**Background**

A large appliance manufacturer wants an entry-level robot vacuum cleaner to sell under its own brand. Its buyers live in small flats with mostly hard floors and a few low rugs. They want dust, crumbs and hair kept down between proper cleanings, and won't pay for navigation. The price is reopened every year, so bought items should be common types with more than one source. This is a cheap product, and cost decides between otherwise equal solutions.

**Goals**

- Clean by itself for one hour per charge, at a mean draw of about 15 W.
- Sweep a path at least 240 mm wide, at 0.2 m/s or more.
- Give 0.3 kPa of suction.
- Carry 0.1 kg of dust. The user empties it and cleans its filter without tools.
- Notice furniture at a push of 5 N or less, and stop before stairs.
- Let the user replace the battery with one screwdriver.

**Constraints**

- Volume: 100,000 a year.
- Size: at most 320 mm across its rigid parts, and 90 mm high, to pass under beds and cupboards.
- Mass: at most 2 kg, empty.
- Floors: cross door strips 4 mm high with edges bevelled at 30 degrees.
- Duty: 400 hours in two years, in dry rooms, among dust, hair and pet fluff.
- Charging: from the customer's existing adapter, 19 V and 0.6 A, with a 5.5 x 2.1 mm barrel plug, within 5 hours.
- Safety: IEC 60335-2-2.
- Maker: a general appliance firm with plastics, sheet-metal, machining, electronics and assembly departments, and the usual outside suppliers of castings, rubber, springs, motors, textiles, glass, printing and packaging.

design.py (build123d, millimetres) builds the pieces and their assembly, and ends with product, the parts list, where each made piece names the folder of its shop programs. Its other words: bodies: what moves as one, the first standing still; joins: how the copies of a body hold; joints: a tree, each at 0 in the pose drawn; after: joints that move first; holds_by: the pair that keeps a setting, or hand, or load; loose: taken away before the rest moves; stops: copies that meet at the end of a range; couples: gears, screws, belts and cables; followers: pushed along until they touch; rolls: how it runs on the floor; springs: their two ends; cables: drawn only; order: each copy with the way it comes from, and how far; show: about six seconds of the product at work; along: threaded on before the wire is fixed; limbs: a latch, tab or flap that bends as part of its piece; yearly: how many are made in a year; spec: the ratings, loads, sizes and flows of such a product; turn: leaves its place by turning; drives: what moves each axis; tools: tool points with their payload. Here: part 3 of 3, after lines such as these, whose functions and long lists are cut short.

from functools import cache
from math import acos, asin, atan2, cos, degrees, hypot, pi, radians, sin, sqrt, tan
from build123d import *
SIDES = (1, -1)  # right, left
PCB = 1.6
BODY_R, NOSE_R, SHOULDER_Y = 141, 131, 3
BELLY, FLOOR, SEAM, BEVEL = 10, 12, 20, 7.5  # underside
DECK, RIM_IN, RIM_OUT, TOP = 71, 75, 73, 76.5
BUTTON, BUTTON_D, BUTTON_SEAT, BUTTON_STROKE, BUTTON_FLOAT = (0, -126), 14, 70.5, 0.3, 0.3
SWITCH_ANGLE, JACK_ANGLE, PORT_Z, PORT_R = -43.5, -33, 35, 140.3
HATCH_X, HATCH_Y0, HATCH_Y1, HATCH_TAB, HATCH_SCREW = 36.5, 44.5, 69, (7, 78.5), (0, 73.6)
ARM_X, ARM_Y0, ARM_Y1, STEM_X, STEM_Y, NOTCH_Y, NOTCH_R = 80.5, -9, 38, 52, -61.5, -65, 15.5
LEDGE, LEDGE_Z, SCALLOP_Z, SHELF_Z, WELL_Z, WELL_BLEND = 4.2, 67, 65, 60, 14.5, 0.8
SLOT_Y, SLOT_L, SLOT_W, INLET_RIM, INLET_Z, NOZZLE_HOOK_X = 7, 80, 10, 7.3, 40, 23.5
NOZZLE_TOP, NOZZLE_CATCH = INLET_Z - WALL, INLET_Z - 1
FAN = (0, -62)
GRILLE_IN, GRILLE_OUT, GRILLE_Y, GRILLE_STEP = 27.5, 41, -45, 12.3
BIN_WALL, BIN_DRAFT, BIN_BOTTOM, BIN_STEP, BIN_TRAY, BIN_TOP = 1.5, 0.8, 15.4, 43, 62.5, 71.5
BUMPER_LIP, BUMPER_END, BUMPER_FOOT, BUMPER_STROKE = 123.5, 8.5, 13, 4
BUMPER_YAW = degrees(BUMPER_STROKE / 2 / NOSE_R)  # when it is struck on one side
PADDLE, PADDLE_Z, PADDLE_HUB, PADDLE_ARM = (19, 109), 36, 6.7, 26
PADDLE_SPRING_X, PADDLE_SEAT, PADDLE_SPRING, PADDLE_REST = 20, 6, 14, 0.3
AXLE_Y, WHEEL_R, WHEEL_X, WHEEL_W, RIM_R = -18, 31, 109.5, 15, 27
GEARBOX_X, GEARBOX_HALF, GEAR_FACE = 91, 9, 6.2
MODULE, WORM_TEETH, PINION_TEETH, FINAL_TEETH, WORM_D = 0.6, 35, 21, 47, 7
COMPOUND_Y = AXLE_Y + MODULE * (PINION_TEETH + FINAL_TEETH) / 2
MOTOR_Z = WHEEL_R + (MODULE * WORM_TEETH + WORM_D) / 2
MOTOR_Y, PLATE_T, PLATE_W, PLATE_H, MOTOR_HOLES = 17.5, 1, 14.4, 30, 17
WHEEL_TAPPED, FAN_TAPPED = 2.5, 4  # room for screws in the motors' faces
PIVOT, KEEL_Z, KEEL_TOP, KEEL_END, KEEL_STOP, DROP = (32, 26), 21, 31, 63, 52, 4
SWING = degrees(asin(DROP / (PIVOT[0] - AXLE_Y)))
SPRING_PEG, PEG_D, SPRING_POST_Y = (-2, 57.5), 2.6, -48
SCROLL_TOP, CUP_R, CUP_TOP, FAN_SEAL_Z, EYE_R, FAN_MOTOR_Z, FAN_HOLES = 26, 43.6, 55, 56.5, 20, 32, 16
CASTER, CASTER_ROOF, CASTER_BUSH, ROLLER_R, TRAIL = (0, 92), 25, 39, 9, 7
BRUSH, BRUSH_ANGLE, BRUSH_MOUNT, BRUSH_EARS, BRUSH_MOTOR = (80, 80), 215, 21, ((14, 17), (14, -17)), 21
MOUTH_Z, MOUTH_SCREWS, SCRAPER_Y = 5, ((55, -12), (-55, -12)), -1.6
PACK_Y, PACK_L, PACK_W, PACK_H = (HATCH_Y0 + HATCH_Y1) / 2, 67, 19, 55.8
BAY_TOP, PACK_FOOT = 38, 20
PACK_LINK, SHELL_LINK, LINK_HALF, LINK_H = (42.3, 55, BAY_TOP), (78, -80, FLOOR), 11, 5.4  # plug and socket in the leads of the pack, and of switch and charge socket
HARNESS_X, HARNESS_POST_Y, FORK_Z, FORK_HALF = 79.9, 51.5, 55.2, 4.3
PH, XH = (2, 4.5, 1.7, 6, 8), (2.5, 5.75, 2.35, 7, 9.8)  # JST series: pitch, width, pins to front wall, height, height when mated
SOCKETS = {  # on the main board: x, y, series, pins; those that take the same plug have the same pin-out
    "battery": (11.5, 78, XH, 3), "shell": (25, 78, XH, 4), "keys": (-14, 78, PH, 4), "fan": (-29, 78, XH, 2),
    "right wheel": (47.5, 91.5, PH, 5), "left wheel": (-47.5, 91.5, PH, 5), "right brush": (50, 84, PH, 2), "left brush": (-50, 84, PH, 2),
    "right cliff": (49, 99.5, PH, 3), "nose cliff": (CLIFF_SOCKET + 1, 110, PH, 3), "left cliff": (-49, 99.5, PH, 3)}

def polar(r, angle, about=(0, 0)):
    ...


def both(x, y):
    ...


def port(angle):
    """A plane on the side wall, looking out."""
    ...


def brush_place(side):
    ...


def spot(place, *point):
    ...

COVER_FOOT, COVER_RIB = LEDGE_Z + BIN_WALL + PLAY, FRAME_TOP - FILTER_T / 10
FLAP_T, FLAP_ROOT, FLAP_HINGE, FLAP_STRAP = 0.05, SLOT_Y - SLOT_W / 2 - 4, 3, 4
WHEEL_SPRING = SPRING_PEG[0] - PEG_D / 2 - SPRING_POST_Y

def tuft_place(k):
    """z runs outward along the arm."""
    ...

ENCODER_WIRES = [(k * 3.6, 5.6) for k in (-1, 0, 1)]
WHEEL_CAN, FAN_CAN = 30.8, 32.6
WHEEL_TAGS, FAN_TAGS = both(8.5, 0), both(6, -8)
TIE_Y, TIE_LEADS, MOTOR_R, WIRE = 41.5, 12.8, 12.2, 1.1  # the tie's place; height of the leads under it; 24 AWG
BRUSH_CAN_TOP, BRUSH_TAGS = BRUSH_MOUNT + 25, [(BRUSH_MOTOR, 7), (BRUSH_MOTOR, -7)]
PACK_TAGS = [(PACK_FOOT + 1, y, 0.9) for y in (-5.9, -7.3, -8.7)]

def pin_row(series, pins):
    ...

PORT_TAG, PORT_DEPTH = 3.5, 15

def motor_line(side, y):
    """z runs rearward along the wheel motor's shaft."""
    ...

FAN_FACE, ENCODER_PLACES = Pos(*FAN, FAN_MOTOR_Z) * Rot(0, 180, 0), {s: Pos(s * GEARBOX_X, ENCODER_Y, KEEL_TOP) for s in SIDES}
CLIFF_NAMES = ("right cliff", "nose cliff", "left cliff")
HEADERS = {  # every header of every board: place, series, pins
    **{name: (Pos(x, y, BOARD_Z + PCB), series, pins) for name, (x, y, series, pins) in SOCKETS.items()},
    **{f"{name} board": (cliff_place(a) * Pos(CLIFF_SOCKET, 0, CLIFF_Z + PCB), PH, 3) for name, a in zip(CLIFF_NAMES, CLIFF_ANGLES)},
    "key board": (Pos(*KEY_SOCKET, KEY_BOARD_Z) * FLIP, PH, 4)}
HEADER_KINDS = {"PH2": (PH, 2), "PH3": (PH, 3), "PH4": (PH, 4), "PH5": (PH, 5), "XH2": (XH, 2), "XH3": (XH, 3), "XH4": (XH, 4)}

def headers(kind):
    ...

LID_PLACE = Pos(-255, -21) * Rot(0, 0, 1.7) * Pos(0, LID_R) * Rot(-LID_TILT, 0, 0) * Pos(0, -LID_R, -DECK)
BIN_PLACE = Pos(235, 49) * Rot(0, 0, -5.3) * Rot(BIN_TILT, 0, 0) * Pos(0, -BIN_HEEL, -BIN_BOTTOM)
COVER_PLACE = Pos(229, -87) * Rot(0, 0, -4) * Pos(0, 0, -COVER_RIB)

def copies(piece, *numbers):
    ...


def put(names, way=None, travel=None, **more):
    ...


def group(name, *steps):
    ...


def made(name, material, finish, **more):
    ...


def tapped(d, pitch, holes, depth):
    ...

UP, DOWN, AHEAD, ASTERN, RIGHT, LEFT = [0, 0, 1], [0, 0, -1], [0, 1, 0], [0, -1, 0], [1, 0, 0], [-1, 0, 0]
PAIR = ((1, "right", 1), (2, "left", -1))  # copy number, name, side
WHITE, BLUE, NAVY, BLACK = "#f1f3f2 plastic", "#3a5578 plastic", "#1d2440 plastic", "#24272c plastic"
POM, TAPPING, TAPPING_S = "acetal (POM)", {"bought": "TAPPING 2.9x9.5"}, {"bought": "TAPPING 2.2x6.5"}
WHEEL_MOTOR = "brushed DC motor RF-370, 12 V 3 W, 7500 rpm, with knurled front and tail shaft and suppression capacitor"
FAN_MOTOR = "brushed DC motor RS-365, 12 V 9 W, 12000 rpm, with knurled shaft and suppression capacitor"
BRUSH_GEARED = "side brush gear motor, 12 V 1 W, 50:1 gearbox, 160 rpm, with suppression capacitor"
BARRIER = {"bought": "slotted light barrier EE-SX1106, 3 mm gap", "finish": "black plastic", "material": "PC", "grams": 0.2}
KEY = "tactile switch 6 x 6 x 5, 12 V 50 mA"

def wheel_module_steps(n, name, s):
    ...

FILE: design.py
def wheel_joints(name, s):
    x = s * GEARBOX_X
    return [
        {"name": f"{name} suspension", "type": "hinge", "on": "frame", "moves": f"{name} gearbox", "at": [x, *PIVOT], "axis": RIGHT, "range": [0, SWING], "lifted": True},
        {"name": f"{name} wheel", "type": "hinge", "on": f"{name} gearbox", "moves": f"{name} wheel", "at": [s * WHEEL_X, AXLE_Y, WHEEL_R], "axis": LEFT},
        {"name": f"{name} compound gear", "type": "hinge", "on": f"{name} gearbox", "moves": f"{name} compound gear", "at": [x, COMPOUND_Y, WHEEL_R], "axis": LEFT},
        {"name": f"{name} rotor", "type": "hinge", "on": f"{name} gearbox", "moves": f"{name} rotor", "at": [x, MOTOR_Y, MOTOR_Z], "axis": AHEAD},
        {"name": f"{name} brush", "type": "hinge", "on": "frame", "moves": f"{name} brush", "at": [s * BRUSH[0], BRUSH[1], BRUSH_MOUNT], "axis": [0, 0, s]},
        {"name": f"{name} paddle", "type": "hinge", "on": "frame", "moves": f"{name} paddle", "at": [s * PADDLE[0], PADDLE[1], PADDLE_Z], "axis": [0, 0, -s], "range": [0, 13]}]


def connector(part, name):
    """The copy that is the socket or the plug of a header."""
    kind = next(kind for kind in HEADER_KINDS if name in headers(kind))
    return f"{part} {kind}-{list(headers(kind)).index(name) + 1}"


def way_in(place, way):
    return list(Vector(spot(place, *way)) - place.position)


def carried(move, lift):
    """A rigid move as a turn about a line and a lift: the line's point and direction, the angle, and the lift."""
    x, y, z = (Vector(way_in(move, way)) for way in (RIGHT, AHEAD, UP))
    axis = Vector(y.Z - z.Y, z.X - x.Z, x.Y - y.X)
    angle, axis = atan2(axis.length, x.X + y.Y + z.Z - 1), axis.normalized()
    rise = Vector(0, 0, lift) + axis * (move.position - Vector(0, 0, lift)).dot(axis)
    chord = move.position - rise
    return list((chord + axis.cross(chord) / tan(angle / 2)) / 2), list(axis), degrees(angle), rise


COVER_POLE, _, COVER_TURN, _ = carried(COVER_PLACE.inverse(), COVER_RIB)
BIN_POLE, BIN_AXIS, BIN_TURN, BIN_DROP = carried(COVER_PLACE * BIN_PLACE.inverse(), -70)
HAND_LIFT, BIN_UNDER = 140, BIN_DROP.length + 20


BEND, LAYER = 4.5, 1.25  # bend radius; wire over wire
RED, GROUND, YELLOW, GREEN = "#c0281e plastic", "black plastic", "#e0c020 plastic", "#2a8a4a plastic"


def wire(colour, corners, body="frame"):
    """Straight runs with round bends; as far as its third bend it moves with the body."""
    points = [Vector(c) for c in corners]
    ways = [(b - a).normalized() for a, b in zip(points, points[1:])]
    stations = [(points[0], ways[0])]
    for point, a, b in zip(points[1:], ways, ways[1:]):
        reach = BEND * tan(radians(a.get_angle(b)) / 2)
        stations += [(point - a * reach, a), (point + b * reach, b)]
    stations.append((points[-1], ways[-1]))
    return {"d": WIRE, "finish": colour, "through": [[body if k < 6 else "frame", list(at), list(way)] for k, (at, way) in enumerate(stations)]}


def contact(name, pin):
    place, series, pins = HEADERS[name]
    return spot(place, *pin_row(series, pins)[pin - 1], series[4])


def level(z, *points):
    return [(p[0], p[1], z) for p in points]


def into(name, pin, z, *by):
    """A run at one height, by way of some points, and down into a plug of the main board."""
    return level(z, *by, contact(name, pin)) + [contact(name, pin)]


def harness(side, layer, name, pin):
    """Through the fork on the spring post, forward between well and gearbox, round the front post, and in to the board."""
    z, x, y = FORK_Z + layer * LAYER, side * HARNESS_X, HARNESS_POST_Y + 3.5
    return level(z, (x, -58), (x, y), (side * 60, y)) + into(name, pin, 59.2 + layer * LAYER, (side * 45, SOCKETS[name][1]))


def side_wires(name, s):
    """The wheel's five leads run back under the tie and loop forward to the board; then the brush's two.
    The left brush has its plus on the other tag, so that the two turn opposite ways and both sweep toward the slot."""
    wheel, x, runs = f"{name} wheel", s * GEARBOX_X, []
    tags = [spot(motor_line(s, MOTOR_Y), u, v + 0.25, -WHEEL_CAN - 1.8) for u, v in WHEEL_TAGS]
    ends = zip((RED, GROUND, RED, YELLOW, GROUND), tags + [spot(ENCODER_PLACES[s], *hole, PCB) for hole in ENCODER_WIRES], (2, -2, -1, 0, 1))
    for pin, (colour, end, k) in enumerate(ends, 1):
        lane, low, turn = x + k * (WIRE + 0.05), MOTOR_Z + TIE_LEADS, TIE_Y - 8
        loop = level(low, end, (lane, TIE_Y + 4), (lane, turn)) + level(low + 2 * BEND + 0.4, (lane, turn), (lane, 48))
        runs.append(wire(colour, [end] + loop + into(wheel, pin, 60.2 - s * (pin - 3) * LAYER, (lane, 64), (s * 62, SOCKETS[wheel][1])), f"{name} gearbox"))
    for pin, (colour, tag) in enumerate(zip((RED, GROUND), BRUSH_TAGS[::s]), 1):
        tag = spot(brush_place(s), *tag, BRUSH_CAN_TOP + 2.6)
        runs.append(wire(colour, [tag] + into(f"{name} brush", pin, 58.2 - (pin - 1.5) * LAYER, tag)))
    return runs


def cliff_wires(name):
    z = 58 if name == "nose cliff" else 64
    return [wire(colour, [contact(f"{name} board", pin)] + into(name, pin, z + (pin - 1) * LAYER, contact(f"{name} board", pin)))
            for pin, colour in enumerate((RED, YELLOW, GROUND), 1)]


def link_ends(link, x):
    """A pin's mouth in the plug and the bend behind it, and the same at the socket."""
    return [(link[0] + x, link[1] + s * (LINK_HALF + out), link[2] + LINK_H / 2) for s in (-1, 1) for out in (0, BEND + 0.7)]


def port_wires(angle, colours, first_pin):
    """From the shell in a slack loop to the plug behind the right wheel, and from its socket through the harness."""
    runs = []
    for pin, (colour, s) in enumerate(zip(colours, SIDES), first_pin):
        layer = 4 - pin
        tag, bend = (spot(port(angle).location, s * PORT_TAG, 0, -PORT_DEPTH - out) for out in (0, 6))
        plug, rear, socket, front = link_ends(SHELL_LINK, pin_row(XH, 4)[layer][0])
        runs.append(wire(colour, [tag, bend] + level(46 + layer * LAYER, bend, (62, -70), (52, -82), (62, rear[1]), rear) + [rear, plug]))
        runs.append(wire(colour, [socket, front] + level(FORK_Z + layer * LAYER, front) + harness(1, layer, "shell", pin)))
    return runs


def fan_wires():
    runs = []
    for pin, (colour, s, tag) in enumerate(zip((RED, GROUND), SIDES, FAN_TAGS), 1):
        x, y, z = spot(FAN_FACE, tag[0], tag[1] - 0.25, -FAN_CAN - 1.6)
        behind, notch = (x, y - 11 - 2 * pin), FAN[1] + s * 0.6
        runs.append(wire(colour, [(x, y, z), (*behind, z)] + level(CUP_TOP - 0.65, behind, (-21 - pin, behind[1]), (-33 - pin, notch), (-CUP_R - 12, notch))
                         + harness(-1, pin - 1, "fan", pin)))
    return runs


def key_wires():
    """A slack loop behind the left wheel lets the shell be held clear while this lead is plugged in."""
    return [wire(colour, [contact("key board", pin)] + level(44 + pin * LAYER, contact("key board", pin), (-20, -128), (-66, -116))
                 + level(FORK_Z + (pin + 1) * LAYER, (-112, -72), (-103, -63), (-74, -92), (-65, -83), (-HARNESS_X, -68)) + harness(-1, pin + 1, "keys", pin))
            for pin, colour in enumerate((YELLOW, GREEN, RED, GROUND), 1)]


def battery_wires():
    """The lead is long enough for the pack to come right out; it then draws its plug and socket up through the hatch."""
    runs = []
    for pin, (colour, tag) in enumerate(zip((RED, YELLOW, GROUND), PACK_TAGS), 1):
        tag = spot(Pos(0, PACK_Y, FLOOR), *tag)
        plug, rear, socket, front = link_ends(PACK_LINK, -pin_row(XH, 3)[pin - 1][0])
        runs.append(wire(colour, level(tag[2], tag, (rear[0], tag[1]), rear) + [rear, plug]))
        runs.append(wire(colour, [socket, front] + into("battery", pin, 65.5 - pin * LAYER, front, (23, front[1]))))
    return runs


def run(distance, turns, seconds, bump=0):
    return {"move": {"roll": distance, "lid left behind": distance, "right brush": 360 * turns, "left brush": 360 * turns, "fan": 1800 * turns, "bumper.slide": bump},
            "seconds": seconds, "steady": True}


product = {
    "name": "Robot vacuum cleaner",
    "yearly": 100000,
    "pieces": {
        **made("Chassis", "ABS", BLACK), **made("Top shell", "ABS", WHITE), **made("Trim ring", "ABS", BLUE),
        **made("Bumper", "ABS", BLUE), **made("Battery hatch", "ABS", WHITE), **made("Start button", "ABS", BLUE),
        **made("Lens", "PC", "#6a7078 plastic"), **made("Lid", "ABS", WHITE), **made("Dust bin", "ABS", "#3a3c4c plastic"),
        **made("Filter sheet", "felt", "#e2e4e4 felt"), **made("Filter frame", "ABS", NAVY), **made("Inlet flap", "PET", "clear", flexible=True),
        **made("Inlet gasket", "foam", "black foam"), **made("Grille gasket", "foam", "black foam"), **made("Bin cover", "ABS", "#46546e plastic"),
        **made("Nozzle", "ABS", "#a9adb8 plastic"), **made("Mouth plate", "ABS", BLACK), **made("Scraper", "rubber EPDM", "black rubber"),
        **made("Fan cover", "ABS", NAVY), **made("Impeller", POM, "#d8dade plastic"), **made("Fan gasket", "foam", "black foam"),

        **made("Gearbox case", POM, "#5b6068 plastic"), **made("Gearbox cover", POM, "#5b6068 plastic"),
        **made("Motor plate", "galvanised steel DX51D", "zinc steel"), **made("Worm", "brass C360", "brass"),
        **made("Encoder disc", POM, BLACK), **made("Compound gear", "PA6", "#efe9d6 plastic"), **made("Final gear", POM, WHITE),
        **made("Axle", "cold-heading steel C10C", "zinc steel"), **made("Wheel hub", "ABS", "#8a8f96 plastic"), **made("Tyre", "TPE", "black rubber"),
        **made("Wheel spring", "stainless steel 304", "stainless steel"), **made("Wheel arch", "ABS", BLACK),
        **made("Caster fork", POM, BLACK), **made("Caster stem", "cold-heading steel C10C", "zinc steel"), **made("Caster roller", "PA6", WHITE),
        **made("Roller pin", "cold-heading steel C10C", "zinc steel"), **made("Pivot pin", "cold-heading steel C10C", "zinc steel"),
        **made("Brush hub", "PP", BLUE), **made("Felt washer", "felt", "grey felt"), **made("Bumper paddle", POM, BLACK),
        **made("Bumper spring", "stainless steel 304", "stainless steel"), **made("Sensor window", "PC", "clear"), **made("Battery pad", "foam", "black foam"),
        **made("Main board", "FR4", "green"), **made("Key board", "FR4", "green"), **made("Cliff board", "FR4", "green"), **made("Encoder board", "FR4", "green"),
        "Wheel motor": {"bought": WHEEL_MOTOR, "finish": "zinc steel", "material": "steel", "grams": 50, "threads": tapped(3, 0.5, [(0, s * MOTOR_HOLES / 2) for s in SIDES], WHEEL_TAPPED)},
        "Wheel motor shaft": {"bought": WHEEL_MOTOR, "finish": "steel", "material": "steel", "grams": 1.5},
        "Fan motor": {"bought": FAN_MOTOR, "finish": "zinc steel", "material": "steel", "grams": 62, "threads": tapped(2.5, 0.45, both(FAN_HOLES / 2, 0), FAN_TAPPED)},
        "Fan motor shaft": {"bought": FAN_MOTOR, "finish": "steel", "material": "steel", "grams": 1.6},
        "Brush gear motor": {"bought": BRUSH_GEARED, "finish": "#d9a92e plastic", "material": "ABS", "grams": 38},
        "Brush motor output": {"bought": BRUSH_GEARED, "finish": WHITE, "material": POM, "grams": 0.7},
        "Bristle tuft": {"bought": "tuft of nylon bristles, 0.2 mm, 50 long", "finish": "black plastic", "material": "PA6", "grams": 0.2},
        "Battery pack": {"bought": "Li-ion battery pack 11.1 V 1.5 Ah, three 18650 cells, with protection board, thermistor and pull ribbon", "finish": "#2f6fd0 plastic", "material": "PVC", "grams": 140},
        "Master switch": {"bought": "snap-in rocker switch KCD11, 3 A", "finish": "black plastic", "material": "PA6", "grams": 2},
        "Charge socket": {"bought": "snap-in DC socket 5.5 x 2.1, 2 A", "finish": "black plastic", "material": "PA6", "grams": 2},
        "Start key": {"bought": KEY, "finish": "black plastic", "material": "PA6", "grams": 0.2},
        "Start key plunger": {"bought": KEY, "finish": "black plastic", "material": "PA6", "grams": 0.05},
        "Encoder light barrier": BARRIER, "Bumper light barrier": BARRIER,
        "Cliff sensor": {"bought": "infrared reflective sensor TCRT5000", "finish": "black plastic", "material": "PC", "grams": 0.4},
        **{f"{part} {kind}": {"bought": f"JST {kind[:2]} {what}, {kind[2]} pins, {2 if series == PH else 3} A", "finish": "#f3efe2 plastic", "material": "PA6", "grams": round(0.08 * pins, 2)}
           for kind, (series, pins) in HEADER_KINDS.items() for part, what in (("Socket", "top-entry header"), ("Plug", "crimp plug"))},
        **{f"{part} SM{pins}": {"bought": f"JST SM {what}, {pins} pins, 3 A", "finish": "black plastic", "material": "PA6", "grams": round(0.2 * pins, 1)}
           for pins in (3, 4) for part, what in (("Socket", "crimp receptacle"), ("Plug", "crimp plug with latch"))},
        **{name: {"bought": "cable tie 2.5 x 150", "finish": "#f3efe2 plastic", "material": "PA6", "grams": grams} for name, grams in (("Cable tie", 0.3), ("Harness tie", 0.1))},
        "Gear pin": {"bought": "ISO2338 2x18"}, "Fan motor screw": {"bought": "ISO7045 M2.5x5"}, "Spring washer": {"bought": "DIN137 M2.5"},
        "Wheel motor screw": {"bought": "ISO7045 M3x3"},  # with a thread-locking patch; a 370 motor takes 2 mm of screw
        **{name: TAPPING for name in ("Board screw", "Fan cover screw", "Mouth screw", "Shell screw")},
        **{name: TAPPING_S for name in ("Gearbox screw", "Arch screw", "Brush motor screw", "Cliff board screw", "Key board screw", "Hatch screw")}},
    "bodies": {
        "frame": ["Chassis-1"],
        **{key: value for n, name, s in PAIR for key, value in {
            f"{name} gearbox": [f"{piece}-{n}" for piece in ("Gearbox case", "Gearbox cover", "Wheel motor", "Motor plate", "Gear pin", "Encoder board", "Encoder light barrier", "Cable tie")]
            + copies("Wheel motor screw", 2 * n - 1, 2 * n) + copies("Gearbox screw", 3 * n - 2, 3 * n - 1, 3 * n),
            f"{name} wheel": [f"{piece}-{n}" for piece in ("Axle", "Final gear", "Wheel hub", "Tyre")],
            f"{name} compound gear": [f"Compound gear-{n}"],
            f"{name} rotor": [f"{piece}-{n}" for piece in ("Wheel motor shaft", "Worm", "Encoder disc")],
            f"{name} brush": [f"Brush motor output-{n}", f"Brush hub-{n}"] + copies("Bristle tuft", 3 * n - 2, 3 * n - 1, 3 * n),
            f"{name} paddle": [f"Bumper paddle-{n}"]}.items()},
        "fan": ["Fan motor shaft-1", "Impeller-1"], "bumper": ["Bumper-1"], "button": ["Start button-1", "Start key plunger-1"],
        "caster": ["Caster fork-1", "Caster stem-1", "Roller pin-1"], "roller": ["Caster roller-1"],
        "lid": ["Lid-1"], "bin cover": ["Bin cover-1"], "bin": ["Dust bin-1", "Filter sheet-1", "Filter frame-1", "Inlet flap-1", "Inlet gasket-1", "Grille gasket-1"]},
    "joins": [
        *[[name, "Top shell-1", "snap"] for name in ("Trim ring-1", "Nozzle-1", "Master switch-1", "Charge socket-1")],
        # the flap is stuck down only behind its root, not over its whole face
        *[[name, "Dust bin-1", "glue"] for name in ("Inlet flap-1", "Inlet gasket-1", "Grille gasket-1")],
        ["Filter sheet-1", "Filter frame-1", "glue"], ["Filter sheet-1", "Dust bin-1", "rests"],
        ["Fan gasket-1", "Fan cover-1", "glue"], ["Battery pad-1", "Battery hatch-1", "glue"], ["Impeller-1", "Fan motor shaft-1", "press"],
        *[join for pins in (3, 4) for join in ([f"Plug SM{pins}-1", f"Socket SM{pins}-1", "snap"], [f"Socket SM{pins}-1", "Chassis-1", "rests"])],
        ["Caster stem-1", "Caster fork-1", "press"], ["Roller pin-1", "Caster fork-1", "press"], ["Start key-1", "Key board-1", "solder"],
        *[[f"{a}-{n}", f"{b}-{n}", how] for n in (1, 2) for a, b, how in (
            ("Worm", "Wheel motor shaft", "press"), ("Encoder disc", "Wheel motor shaft", "press"), ("Final gear", "Axle", "press"), ("Wheel hub", "Axle", "press"),
            ("Tyre", "Wheel hub", "overmould"), ("Cable tie", "Wheel motor", "tie"), ("Encoder light barrier", "Encoder board", "solder"), ("Brush hub", "Brush motor output", "snap"))],
        *[[f"{a}-{n}", b, how] for n in (1, 2) for a, b, how in (
            ("Pivot pin", "Chassis-1", "press"), ("Harness tie", "Chassis-1", "tie"), ("Bumper light barrier", "Main board-1", "solder"))],
        *[[f"Cliff sensor-{n}", f"Cliff board-{n}", "solder"] for n in (1, 2, 3)],
        *[[connector("Socket", name), "Main board-1", "solder"] for name in SOCKETS], [connector("Socket", "key board"), "Key board-1", "solder"],
        *[[connector("Socket", f"{name} board"), f"Cliff board-{n}", "solder"] for n, name in enumerate(CLIFF_NAMES, 1)],
        *[[connector("Plug", name), connector("Socket", name), "press"] for name in HEADERS],  # held by their contacts and a detent
        *[[f"Bristle tuft-{k + 1}", f"Brush hub-{k // 3 + 1}", "overmould"] for k in range(6)]],
    "joints": [
        *[joint for n, name, s in PAIR for joint in wheel_joints(name, s)],
        {"name": "fan", "type": "hinge", "on": "frame", "moves": "fan", "at": [*FAN, FAN_MOTOR_Z], "axis": DOWN},
        {"name": "bumper", "type": "turn-slide", "on": "frame", "moves": "bumper", "at": [0, NOSE_R, SEAM], "axis": ASTERN, "about": UP,
         "range": {"slide": [0, BUMPER_STROKE], "turn": [-BUMPER_YAW, BUMPER_YAW]}, "after": {"bumper.slide": BUMPER_STROKE / 2}},  # it turns until its side tongues reach opposite stops
        {"name": "button", "type": "slide", "on": "frame", "moves": "button", "at": [*BUTTON, BUTTON_SEAT], "axis": DOWN, "range": [-BUTTON_FLOAT, BUTTON_STROKE],
         "holds_by": ["Start key plunger-1", "Start key-1"]},  # the key's own dome returns it; upside down, the button alone drops to its flange
        {"name": "caster swivel", "type": "hinge", "on": "frame", "moves": "caster", "at": [*CASTER, CASTER_ROOF], "axis": UP},
        {"name": "caster roller", "type": "hinge", "on": "caster", "moves": "roller", "at": [0, CASTER[1] - TRAIL, ROLLER_R], "axis": LEFT},
        {"name": "lid left behind", "type": "slide", "on": "frame", "moves": "lid", "at": list(LID_PLACE.position), "axis": ASTERN, "range": [0, 400], "loose": True},
        {"name": "cover by hand", "type": "turn-slide", "on": "frame", "moves": "bin cover", "at": COVER_POLE, "axis": UP,
         "range": {"slide": [0, HAND_LIFT], "turn": [0, COVER_TURN]}, "loose": True, "after": {"cover by hand.slide": HAND_LIFT}},
        {"name": "bin by hand", "type": "turn-slide", "on": "bin cover", "moves": "bin", "at": BIN_POLE, "axis": list(BIN_DROP.normalized()), "about": BIN_AXIS,
         "range": {"slide": [0, BIN_UNDER], "turn": [0, BIN_TURN]}, "loose": True, "after": {"cover by hand.slide": HAND_LIFT, "bin by hand.slide": BIN_UNDER}}],
    "limbs": [{"name": "inlet flap", "of": "Inlet flap-1", "box": [[-SLOT_L, FLAP_ROOT, BIN_STEP], [SLOT_L, ARM_Y1, BIN_STEP + 3]],
               "at": list(spot(BIN_PLACE, 0, FLAP_ROOT, BIN_STEP + BIN_WALL + FLAP_T)), "axis": way_in(BIN_PLACE, RIGHT), "range": [0, 45]}],
    "stops": [
        *[{"joint": f"{name} suspension", "at": at, "between": [f"Gearbox case-{n}", "Chassis-1"]} for n, name, s in PAIR for at in (0, SWING)],
        *[{"joint": "bumper.slide", "at": at, "between": ["Bumper-1", "Chassis-1"]} for at in (0, BUMPER_STROKE)],
        {"joint": "button", "at": -BUTTON_FLOAT, "between": ["Start button-1", "Top shell-1"]},
        {"joint": "button", "at": BUTTON_STROKE, "between": ["Start key plunger-1", "Start key-1"]}],
    "couples": [couple for n, name, s in PAIR for couple in (
        {"follows": f"{name} compound gear", "drive": f"{name} wheel", "ratio": -FINAL_TEETH / PINION_TEETH, "between": [f"Compound gear-{n}", f"Final gear-{n}"]},
        {"follows": f"{name} rotor", "drive": f"{name} compound gear", "ratio": -WORM_TEETH, "between": [f"Worm-{n}", f"Compound gear-{n}"]})],
    "followers": [{"joint": f"{name} paddle", "between": [f"Bumper paddle-{n}", "Bumper-1"], "toward": -1} for n, name, s in PAIR],
    "springs": [spring for n, name, s in PAIR for spring in (
        {"copy": f"Wheel spring-{n}", "from": ["frame", [s * GEARBOX_X, SPRING_POST_Y, SPRING_PEG[1]]],
         "to": [f"{name} gearbox", [s * GEARBOX_X, SPRING_POST_Y + WHEEL_SPRING, SPRING_PEG[1]]]},
        {"copy": f"Bumper spring-{n}", "from": ["frame", [s * (PADDLE[0] + PADDLE_SPRING_X), PADDLE[1] + PADDLE_SEAT - PADDLE_SPRING, PADDLE_Z - 0.1]],
         "to": [f"{name} paddle", [s * (PADDLE[0] + PADDLE_SPRING_X), PADDLE[1] + PADDLE_SEAT, PADDLE_Z - 0.1]]})],
    "rolls": {"along": AHEAD, "wheels": [["right wheel", "Tyre-1"], ["left wheel", "Tyre-2"], ["caster roller", "Caster roller-1"]]},
    "drives": [
        *[drive for n, name, s in PAIR for drive in (
            {"joint": f"{name} wheel", "by": [f"Wheel motor-{n}", f"Wheel motor shaft-{n}"], "rated": 0.1, "peak": 0.3, "speed": 426},
            {"joint": f"{name} brush", "by": [f"Brush gear motor-{n}", f"Brush motor output-{n}"], "rated": 0.03, "peak": 0.08, "speed": 960})],
        {"joint": "fan", "by": ["Fan motor-1", "Fan motor shaft-1"], "rated": 0.005, "peak": 0.02, "speed": 72000}],
    "tools": [{"on": "Mouth plate-1", "at": [0, SLOT_Y, MOUTH_Z], "payload_kg": 0.1}],  # the load is the dust, which lies in the bin
    # Rails. Battery: 11.1 V Li-ion pack, 3 A at most, through the fuse F1 and the master switch, which cuts every drive.
    #   Charge: 19 V 0.6 A adapter (the inlet bears 24 V), from the socket through the fuse F2 to the charger U7, which gives 0.55 A up to 12.55 V.
    #     U7 reads the pack's thermistor and ends the charge by itself, with the switch on or off.
    #   Logic: 3.3 V, 250 mA at most, from the converter U2, which pack or adapter feeds. Q4 and Q5 switch the sensors off it: in standby the pack gives 0.1 mA.
    # Wheel motors, 0.4 A each and limited to 1.15 A: bridges U3 and U4, pins 1 and 2 of the wheel leads. Encoders: inputs of U1, pins 3 to 5 of the same leads.
    # Brush motors, 0.1 A each: Q2 and Q3, brush leads. Fan, 0.8 A: Q1, fan lead in the left harness. Each has a shunt, by which U1 stops it within 0.3 s of a jam.
    #   The fan starts on a ramp. With both wheels at their limit, all would draw up to 3.4 A, so U1 stops the fan meanwhile, which leaves 2.6 A.
    #   In steady running U1 holds the wheels to 71 rpm by their encoders, and slows the fan until all draw 15 W.
    # Cliff sensors: pulsed by Q5, and read lit and dark by analogue inputs of U1, cliff leads. Bumper barriers: on the main board.
    # Start and stop key, two lamps: key lead in the left harness. Master switch and charge socket: one four-pole lead in the right harness. Both leads have a slack loop and a plug at the shell's end.
    # Pack and its thermistor: battery lead, with a plug that lies in a cradle beside the hatch opening.
    "cables": [*side_wires("right", 1), *side_wires("left", -1), *[lead for name in CLIFF_NAMES for lead in cliff_wires(name)], *fan_wires(), *key_wires(), *battery_wires(),
               *port_wires(SWITCH_ANGLE, (RED, RED), 1), *port_wires(JACK_ANGLE, (RED, GROUND), 3)],
    "order": [
        put("Chassis-1"),
        group("caster", put("Caster fork-1"), put("Caster roller-1", DOWN, 25), put("Roller pin-1", RIGHT, 30)),
        put("@caster", DOWN, 30), put("Caster stem-1", UP, 40),
        put(copies("Sensor window", 1, 2, 3), UP, 30),
        *[step for n, name in enumerate(CLIFF_NAMES, 1) for step in (
            group(name, put(f"Cliff board-{n}"), put(f"Cliff sensor-{n}", DOWN, 10), put(connector("Socket", f"{name} board"), UP, 10)), put(f"@{name}", UP, 40))],
        put(copies("Cliff board screw", 1, 2, 3), UP, 30), put([connector("Plug", f"{name} board") for name in CLIFF_NAMES], UP, 15),
        *[put([f"Brush gear motor-{n}", f"Brush motor output-{n}"], UP, 60) for n in (1, 2)], put(copies("Brush motor screw", 1, 2, 3, 4), UP, 50),
        *[step for pair in PAIR for step in wheel_module_steps(*pair)], put(copies("Arch screw", 1, 2, 3, 4), UP, 55),
        *[group(f"fan screw {n}", put(f"Fan motor screw-{n}"), put(f"Spring washer-{n}", UP, 10)) for n in (1, 2)],
        group("fan", put("Fan cover-1"), put(["Fan motor-1", "Fan motor shaft-1"], UP, 50), put("@fan screw 1", DOWN, 20), put("@fan screw 2", DOWN, 20),
              put("Impeller-1", DOWN, 20), put("Fan gasket-1", UP, 20)),
        put("@fan", UP, 60), put(copies("Fan cover screw", 1, 2, 3), UP, 50),
        *[step for n in (1, 2) for step in (group(f"paddle {n}", put(f"Bumper paddle-{n}"), put(f"Bumper spring-{n}", ASTERN, 10)), put(f"@paddle {n}", UP, 40))],
        group("main board", put("Main board-1"), put(copies("Bumper light barrier", 1, 2), DOWN, 10), put([connector("Socket", name) for name in SOCKETS], UP, 10)),
        put("@main board", UP, 40), put(copies("Board screw", 1, 2, 3, 4), UP, 30),
        put([connector("Plug", name) for name in SOCKETS], UP, 15), put("Socket SM4-1", UP, 60), put(copies("Harness tie", 1, 2), in_place="tied"),
        group("key board", put("Key board-1"), put(["Start key-1", "Start key plunger-1"], UP, 10), put(connector("Socket", "key board"), DOWN, 10)),
        group("top", put("Top shell-1"), put("Nozzle-1", DOWN, 35), put("Trim ring-1", UP, 20), put(["Start button-1", "Lens-1", "Lens-2"], DOWN, 65),
              put("@key board", DOWN, 60), put(copies("Key board screw", 1, 2), DOWN, 60), put(connector("Plug", "key board"), DOWN, 45),
              put("Master switch-1", [*polar(1, SWITCH_ANGLE), 0], 25), put("Charge socket-1", [*polar(1, JACK_ANGLE), 0], 25), put("Bumper-1", AHEAD, 140)),
        put("Plug SM4-1", ASTERN, 10), put("@top", UP, 80), put(copies("Shell screw", *range(1, 7)), DOWN, 70),  # one arm holds the shell up while the other plugs in its two leads
        group("mouth", put("Mouth plate-1"), put("Scraper-1", UP, 15)), put("@mouth", DOWN, 20), put(copies("Mouth screw", 1, 2), DOWN, 20),
        put(copies("Felt washer", 1, 2), DOWN, 15),
        *[step for n, name, s in PAIR for step in (  # the tufts are moulded in, not pushed in
            group(f"{name} brush", put(f"Brush hub-{n}"), *[put(f"Bristle tuft-{3 * n - 2 + k}", way_in(brush_place(s) * tuft_place(k), UP), 15) for k in range(3)]),
            put(f"@{name} brush", DOWN, 20))],
        group("battery lead", put("Socket SM3-1"), put("Plug SM3-1", ASTERN, 15)),
        put("@battery lead", UP, 45, turn={"at": [PACK_L / 2 - 0.5, HATCH_Y0 + 0.5, BAY_TOP], "axis": UP, "angle": 90}), put("Battery pack-1", UP, 75),
        group("hatch", put("Battery hatch-1"), put("Battery pad-1", DOWN, 10)),
        put("@hatch", [0, 1, 1], 25, turn={"at": [0, HATCH_Y0, DECK - 0.6], "axis": RIGHT, "angle": 25}), put("Hatch screw-1", UP, 15),
        group("filter", put("Filter frame-1"), put("Filter sheet-1", way_in(BIN_PLACE, DOWN), 10)),
        group("bin", put("Dust bin-1"), put(["Inlet gasket-1", "Grille gasket-1"], way_in(BIN_PLACE, DOWN), 50), put("Inlet flap-1", way_in(BIN_PLACE, UP), 35), put("@filter", way_in(BIN_PLACE, UP), 15)),
        put("@bin", UP, 80), put(["Bin cover-1", "Lid-1"], UP, 80)],
    "show": [
        {"move": {"cover by hand.slide": HAND_LIFT, "bin by hand.slide": BIN_UNDER}, "seconds": 0.5}, {"move": {"bin by hand.turn": BIN_TURN}, "seconds": 0.5},
        {"move": {"bin by hand.slide": BIN_DROP.length}, "seconds": 0.3}, {"move": {"cover by hand.turn": COVER_TURN}, "seconds": 0.6},
        {"move": {"cover by hand.slide": COVER_RIB}, "seconds": 0.5},
        {"move": {"button": BUTTON_STROKE}, "seconds": 0.2}, {"move": {"button": 0}, "light": True, "seconds": 0.2},
        run(340, 4, 1.5), run(344, 4.5, 0.2, BUMPER_STROKE), run(300, 5.2, 0.3), run(0, 9, 1.4)],
    "spec": {"grams": 1500,
             "size": [None, None, 78], "volts": 11.1, "watts": 15, "run_hours": 1,
             "flows": [{"of": "air", "bar": 0.003, "in": [0, SLOT_Y, MOUTH_Z + 1], "out": [0, SLOT_Y, NOZZLE_TOP - 1], "bore": 8},  # floor to bin
                       {"of": "air", "bar": 0.003, "in": [*polar(34, 90 + GRILLE_STEP / 2, FAN), SHELF_Z - 3], "out": [34, -100, FLOOR + 3], "bore": 4}]},  # grille to exhaust
}
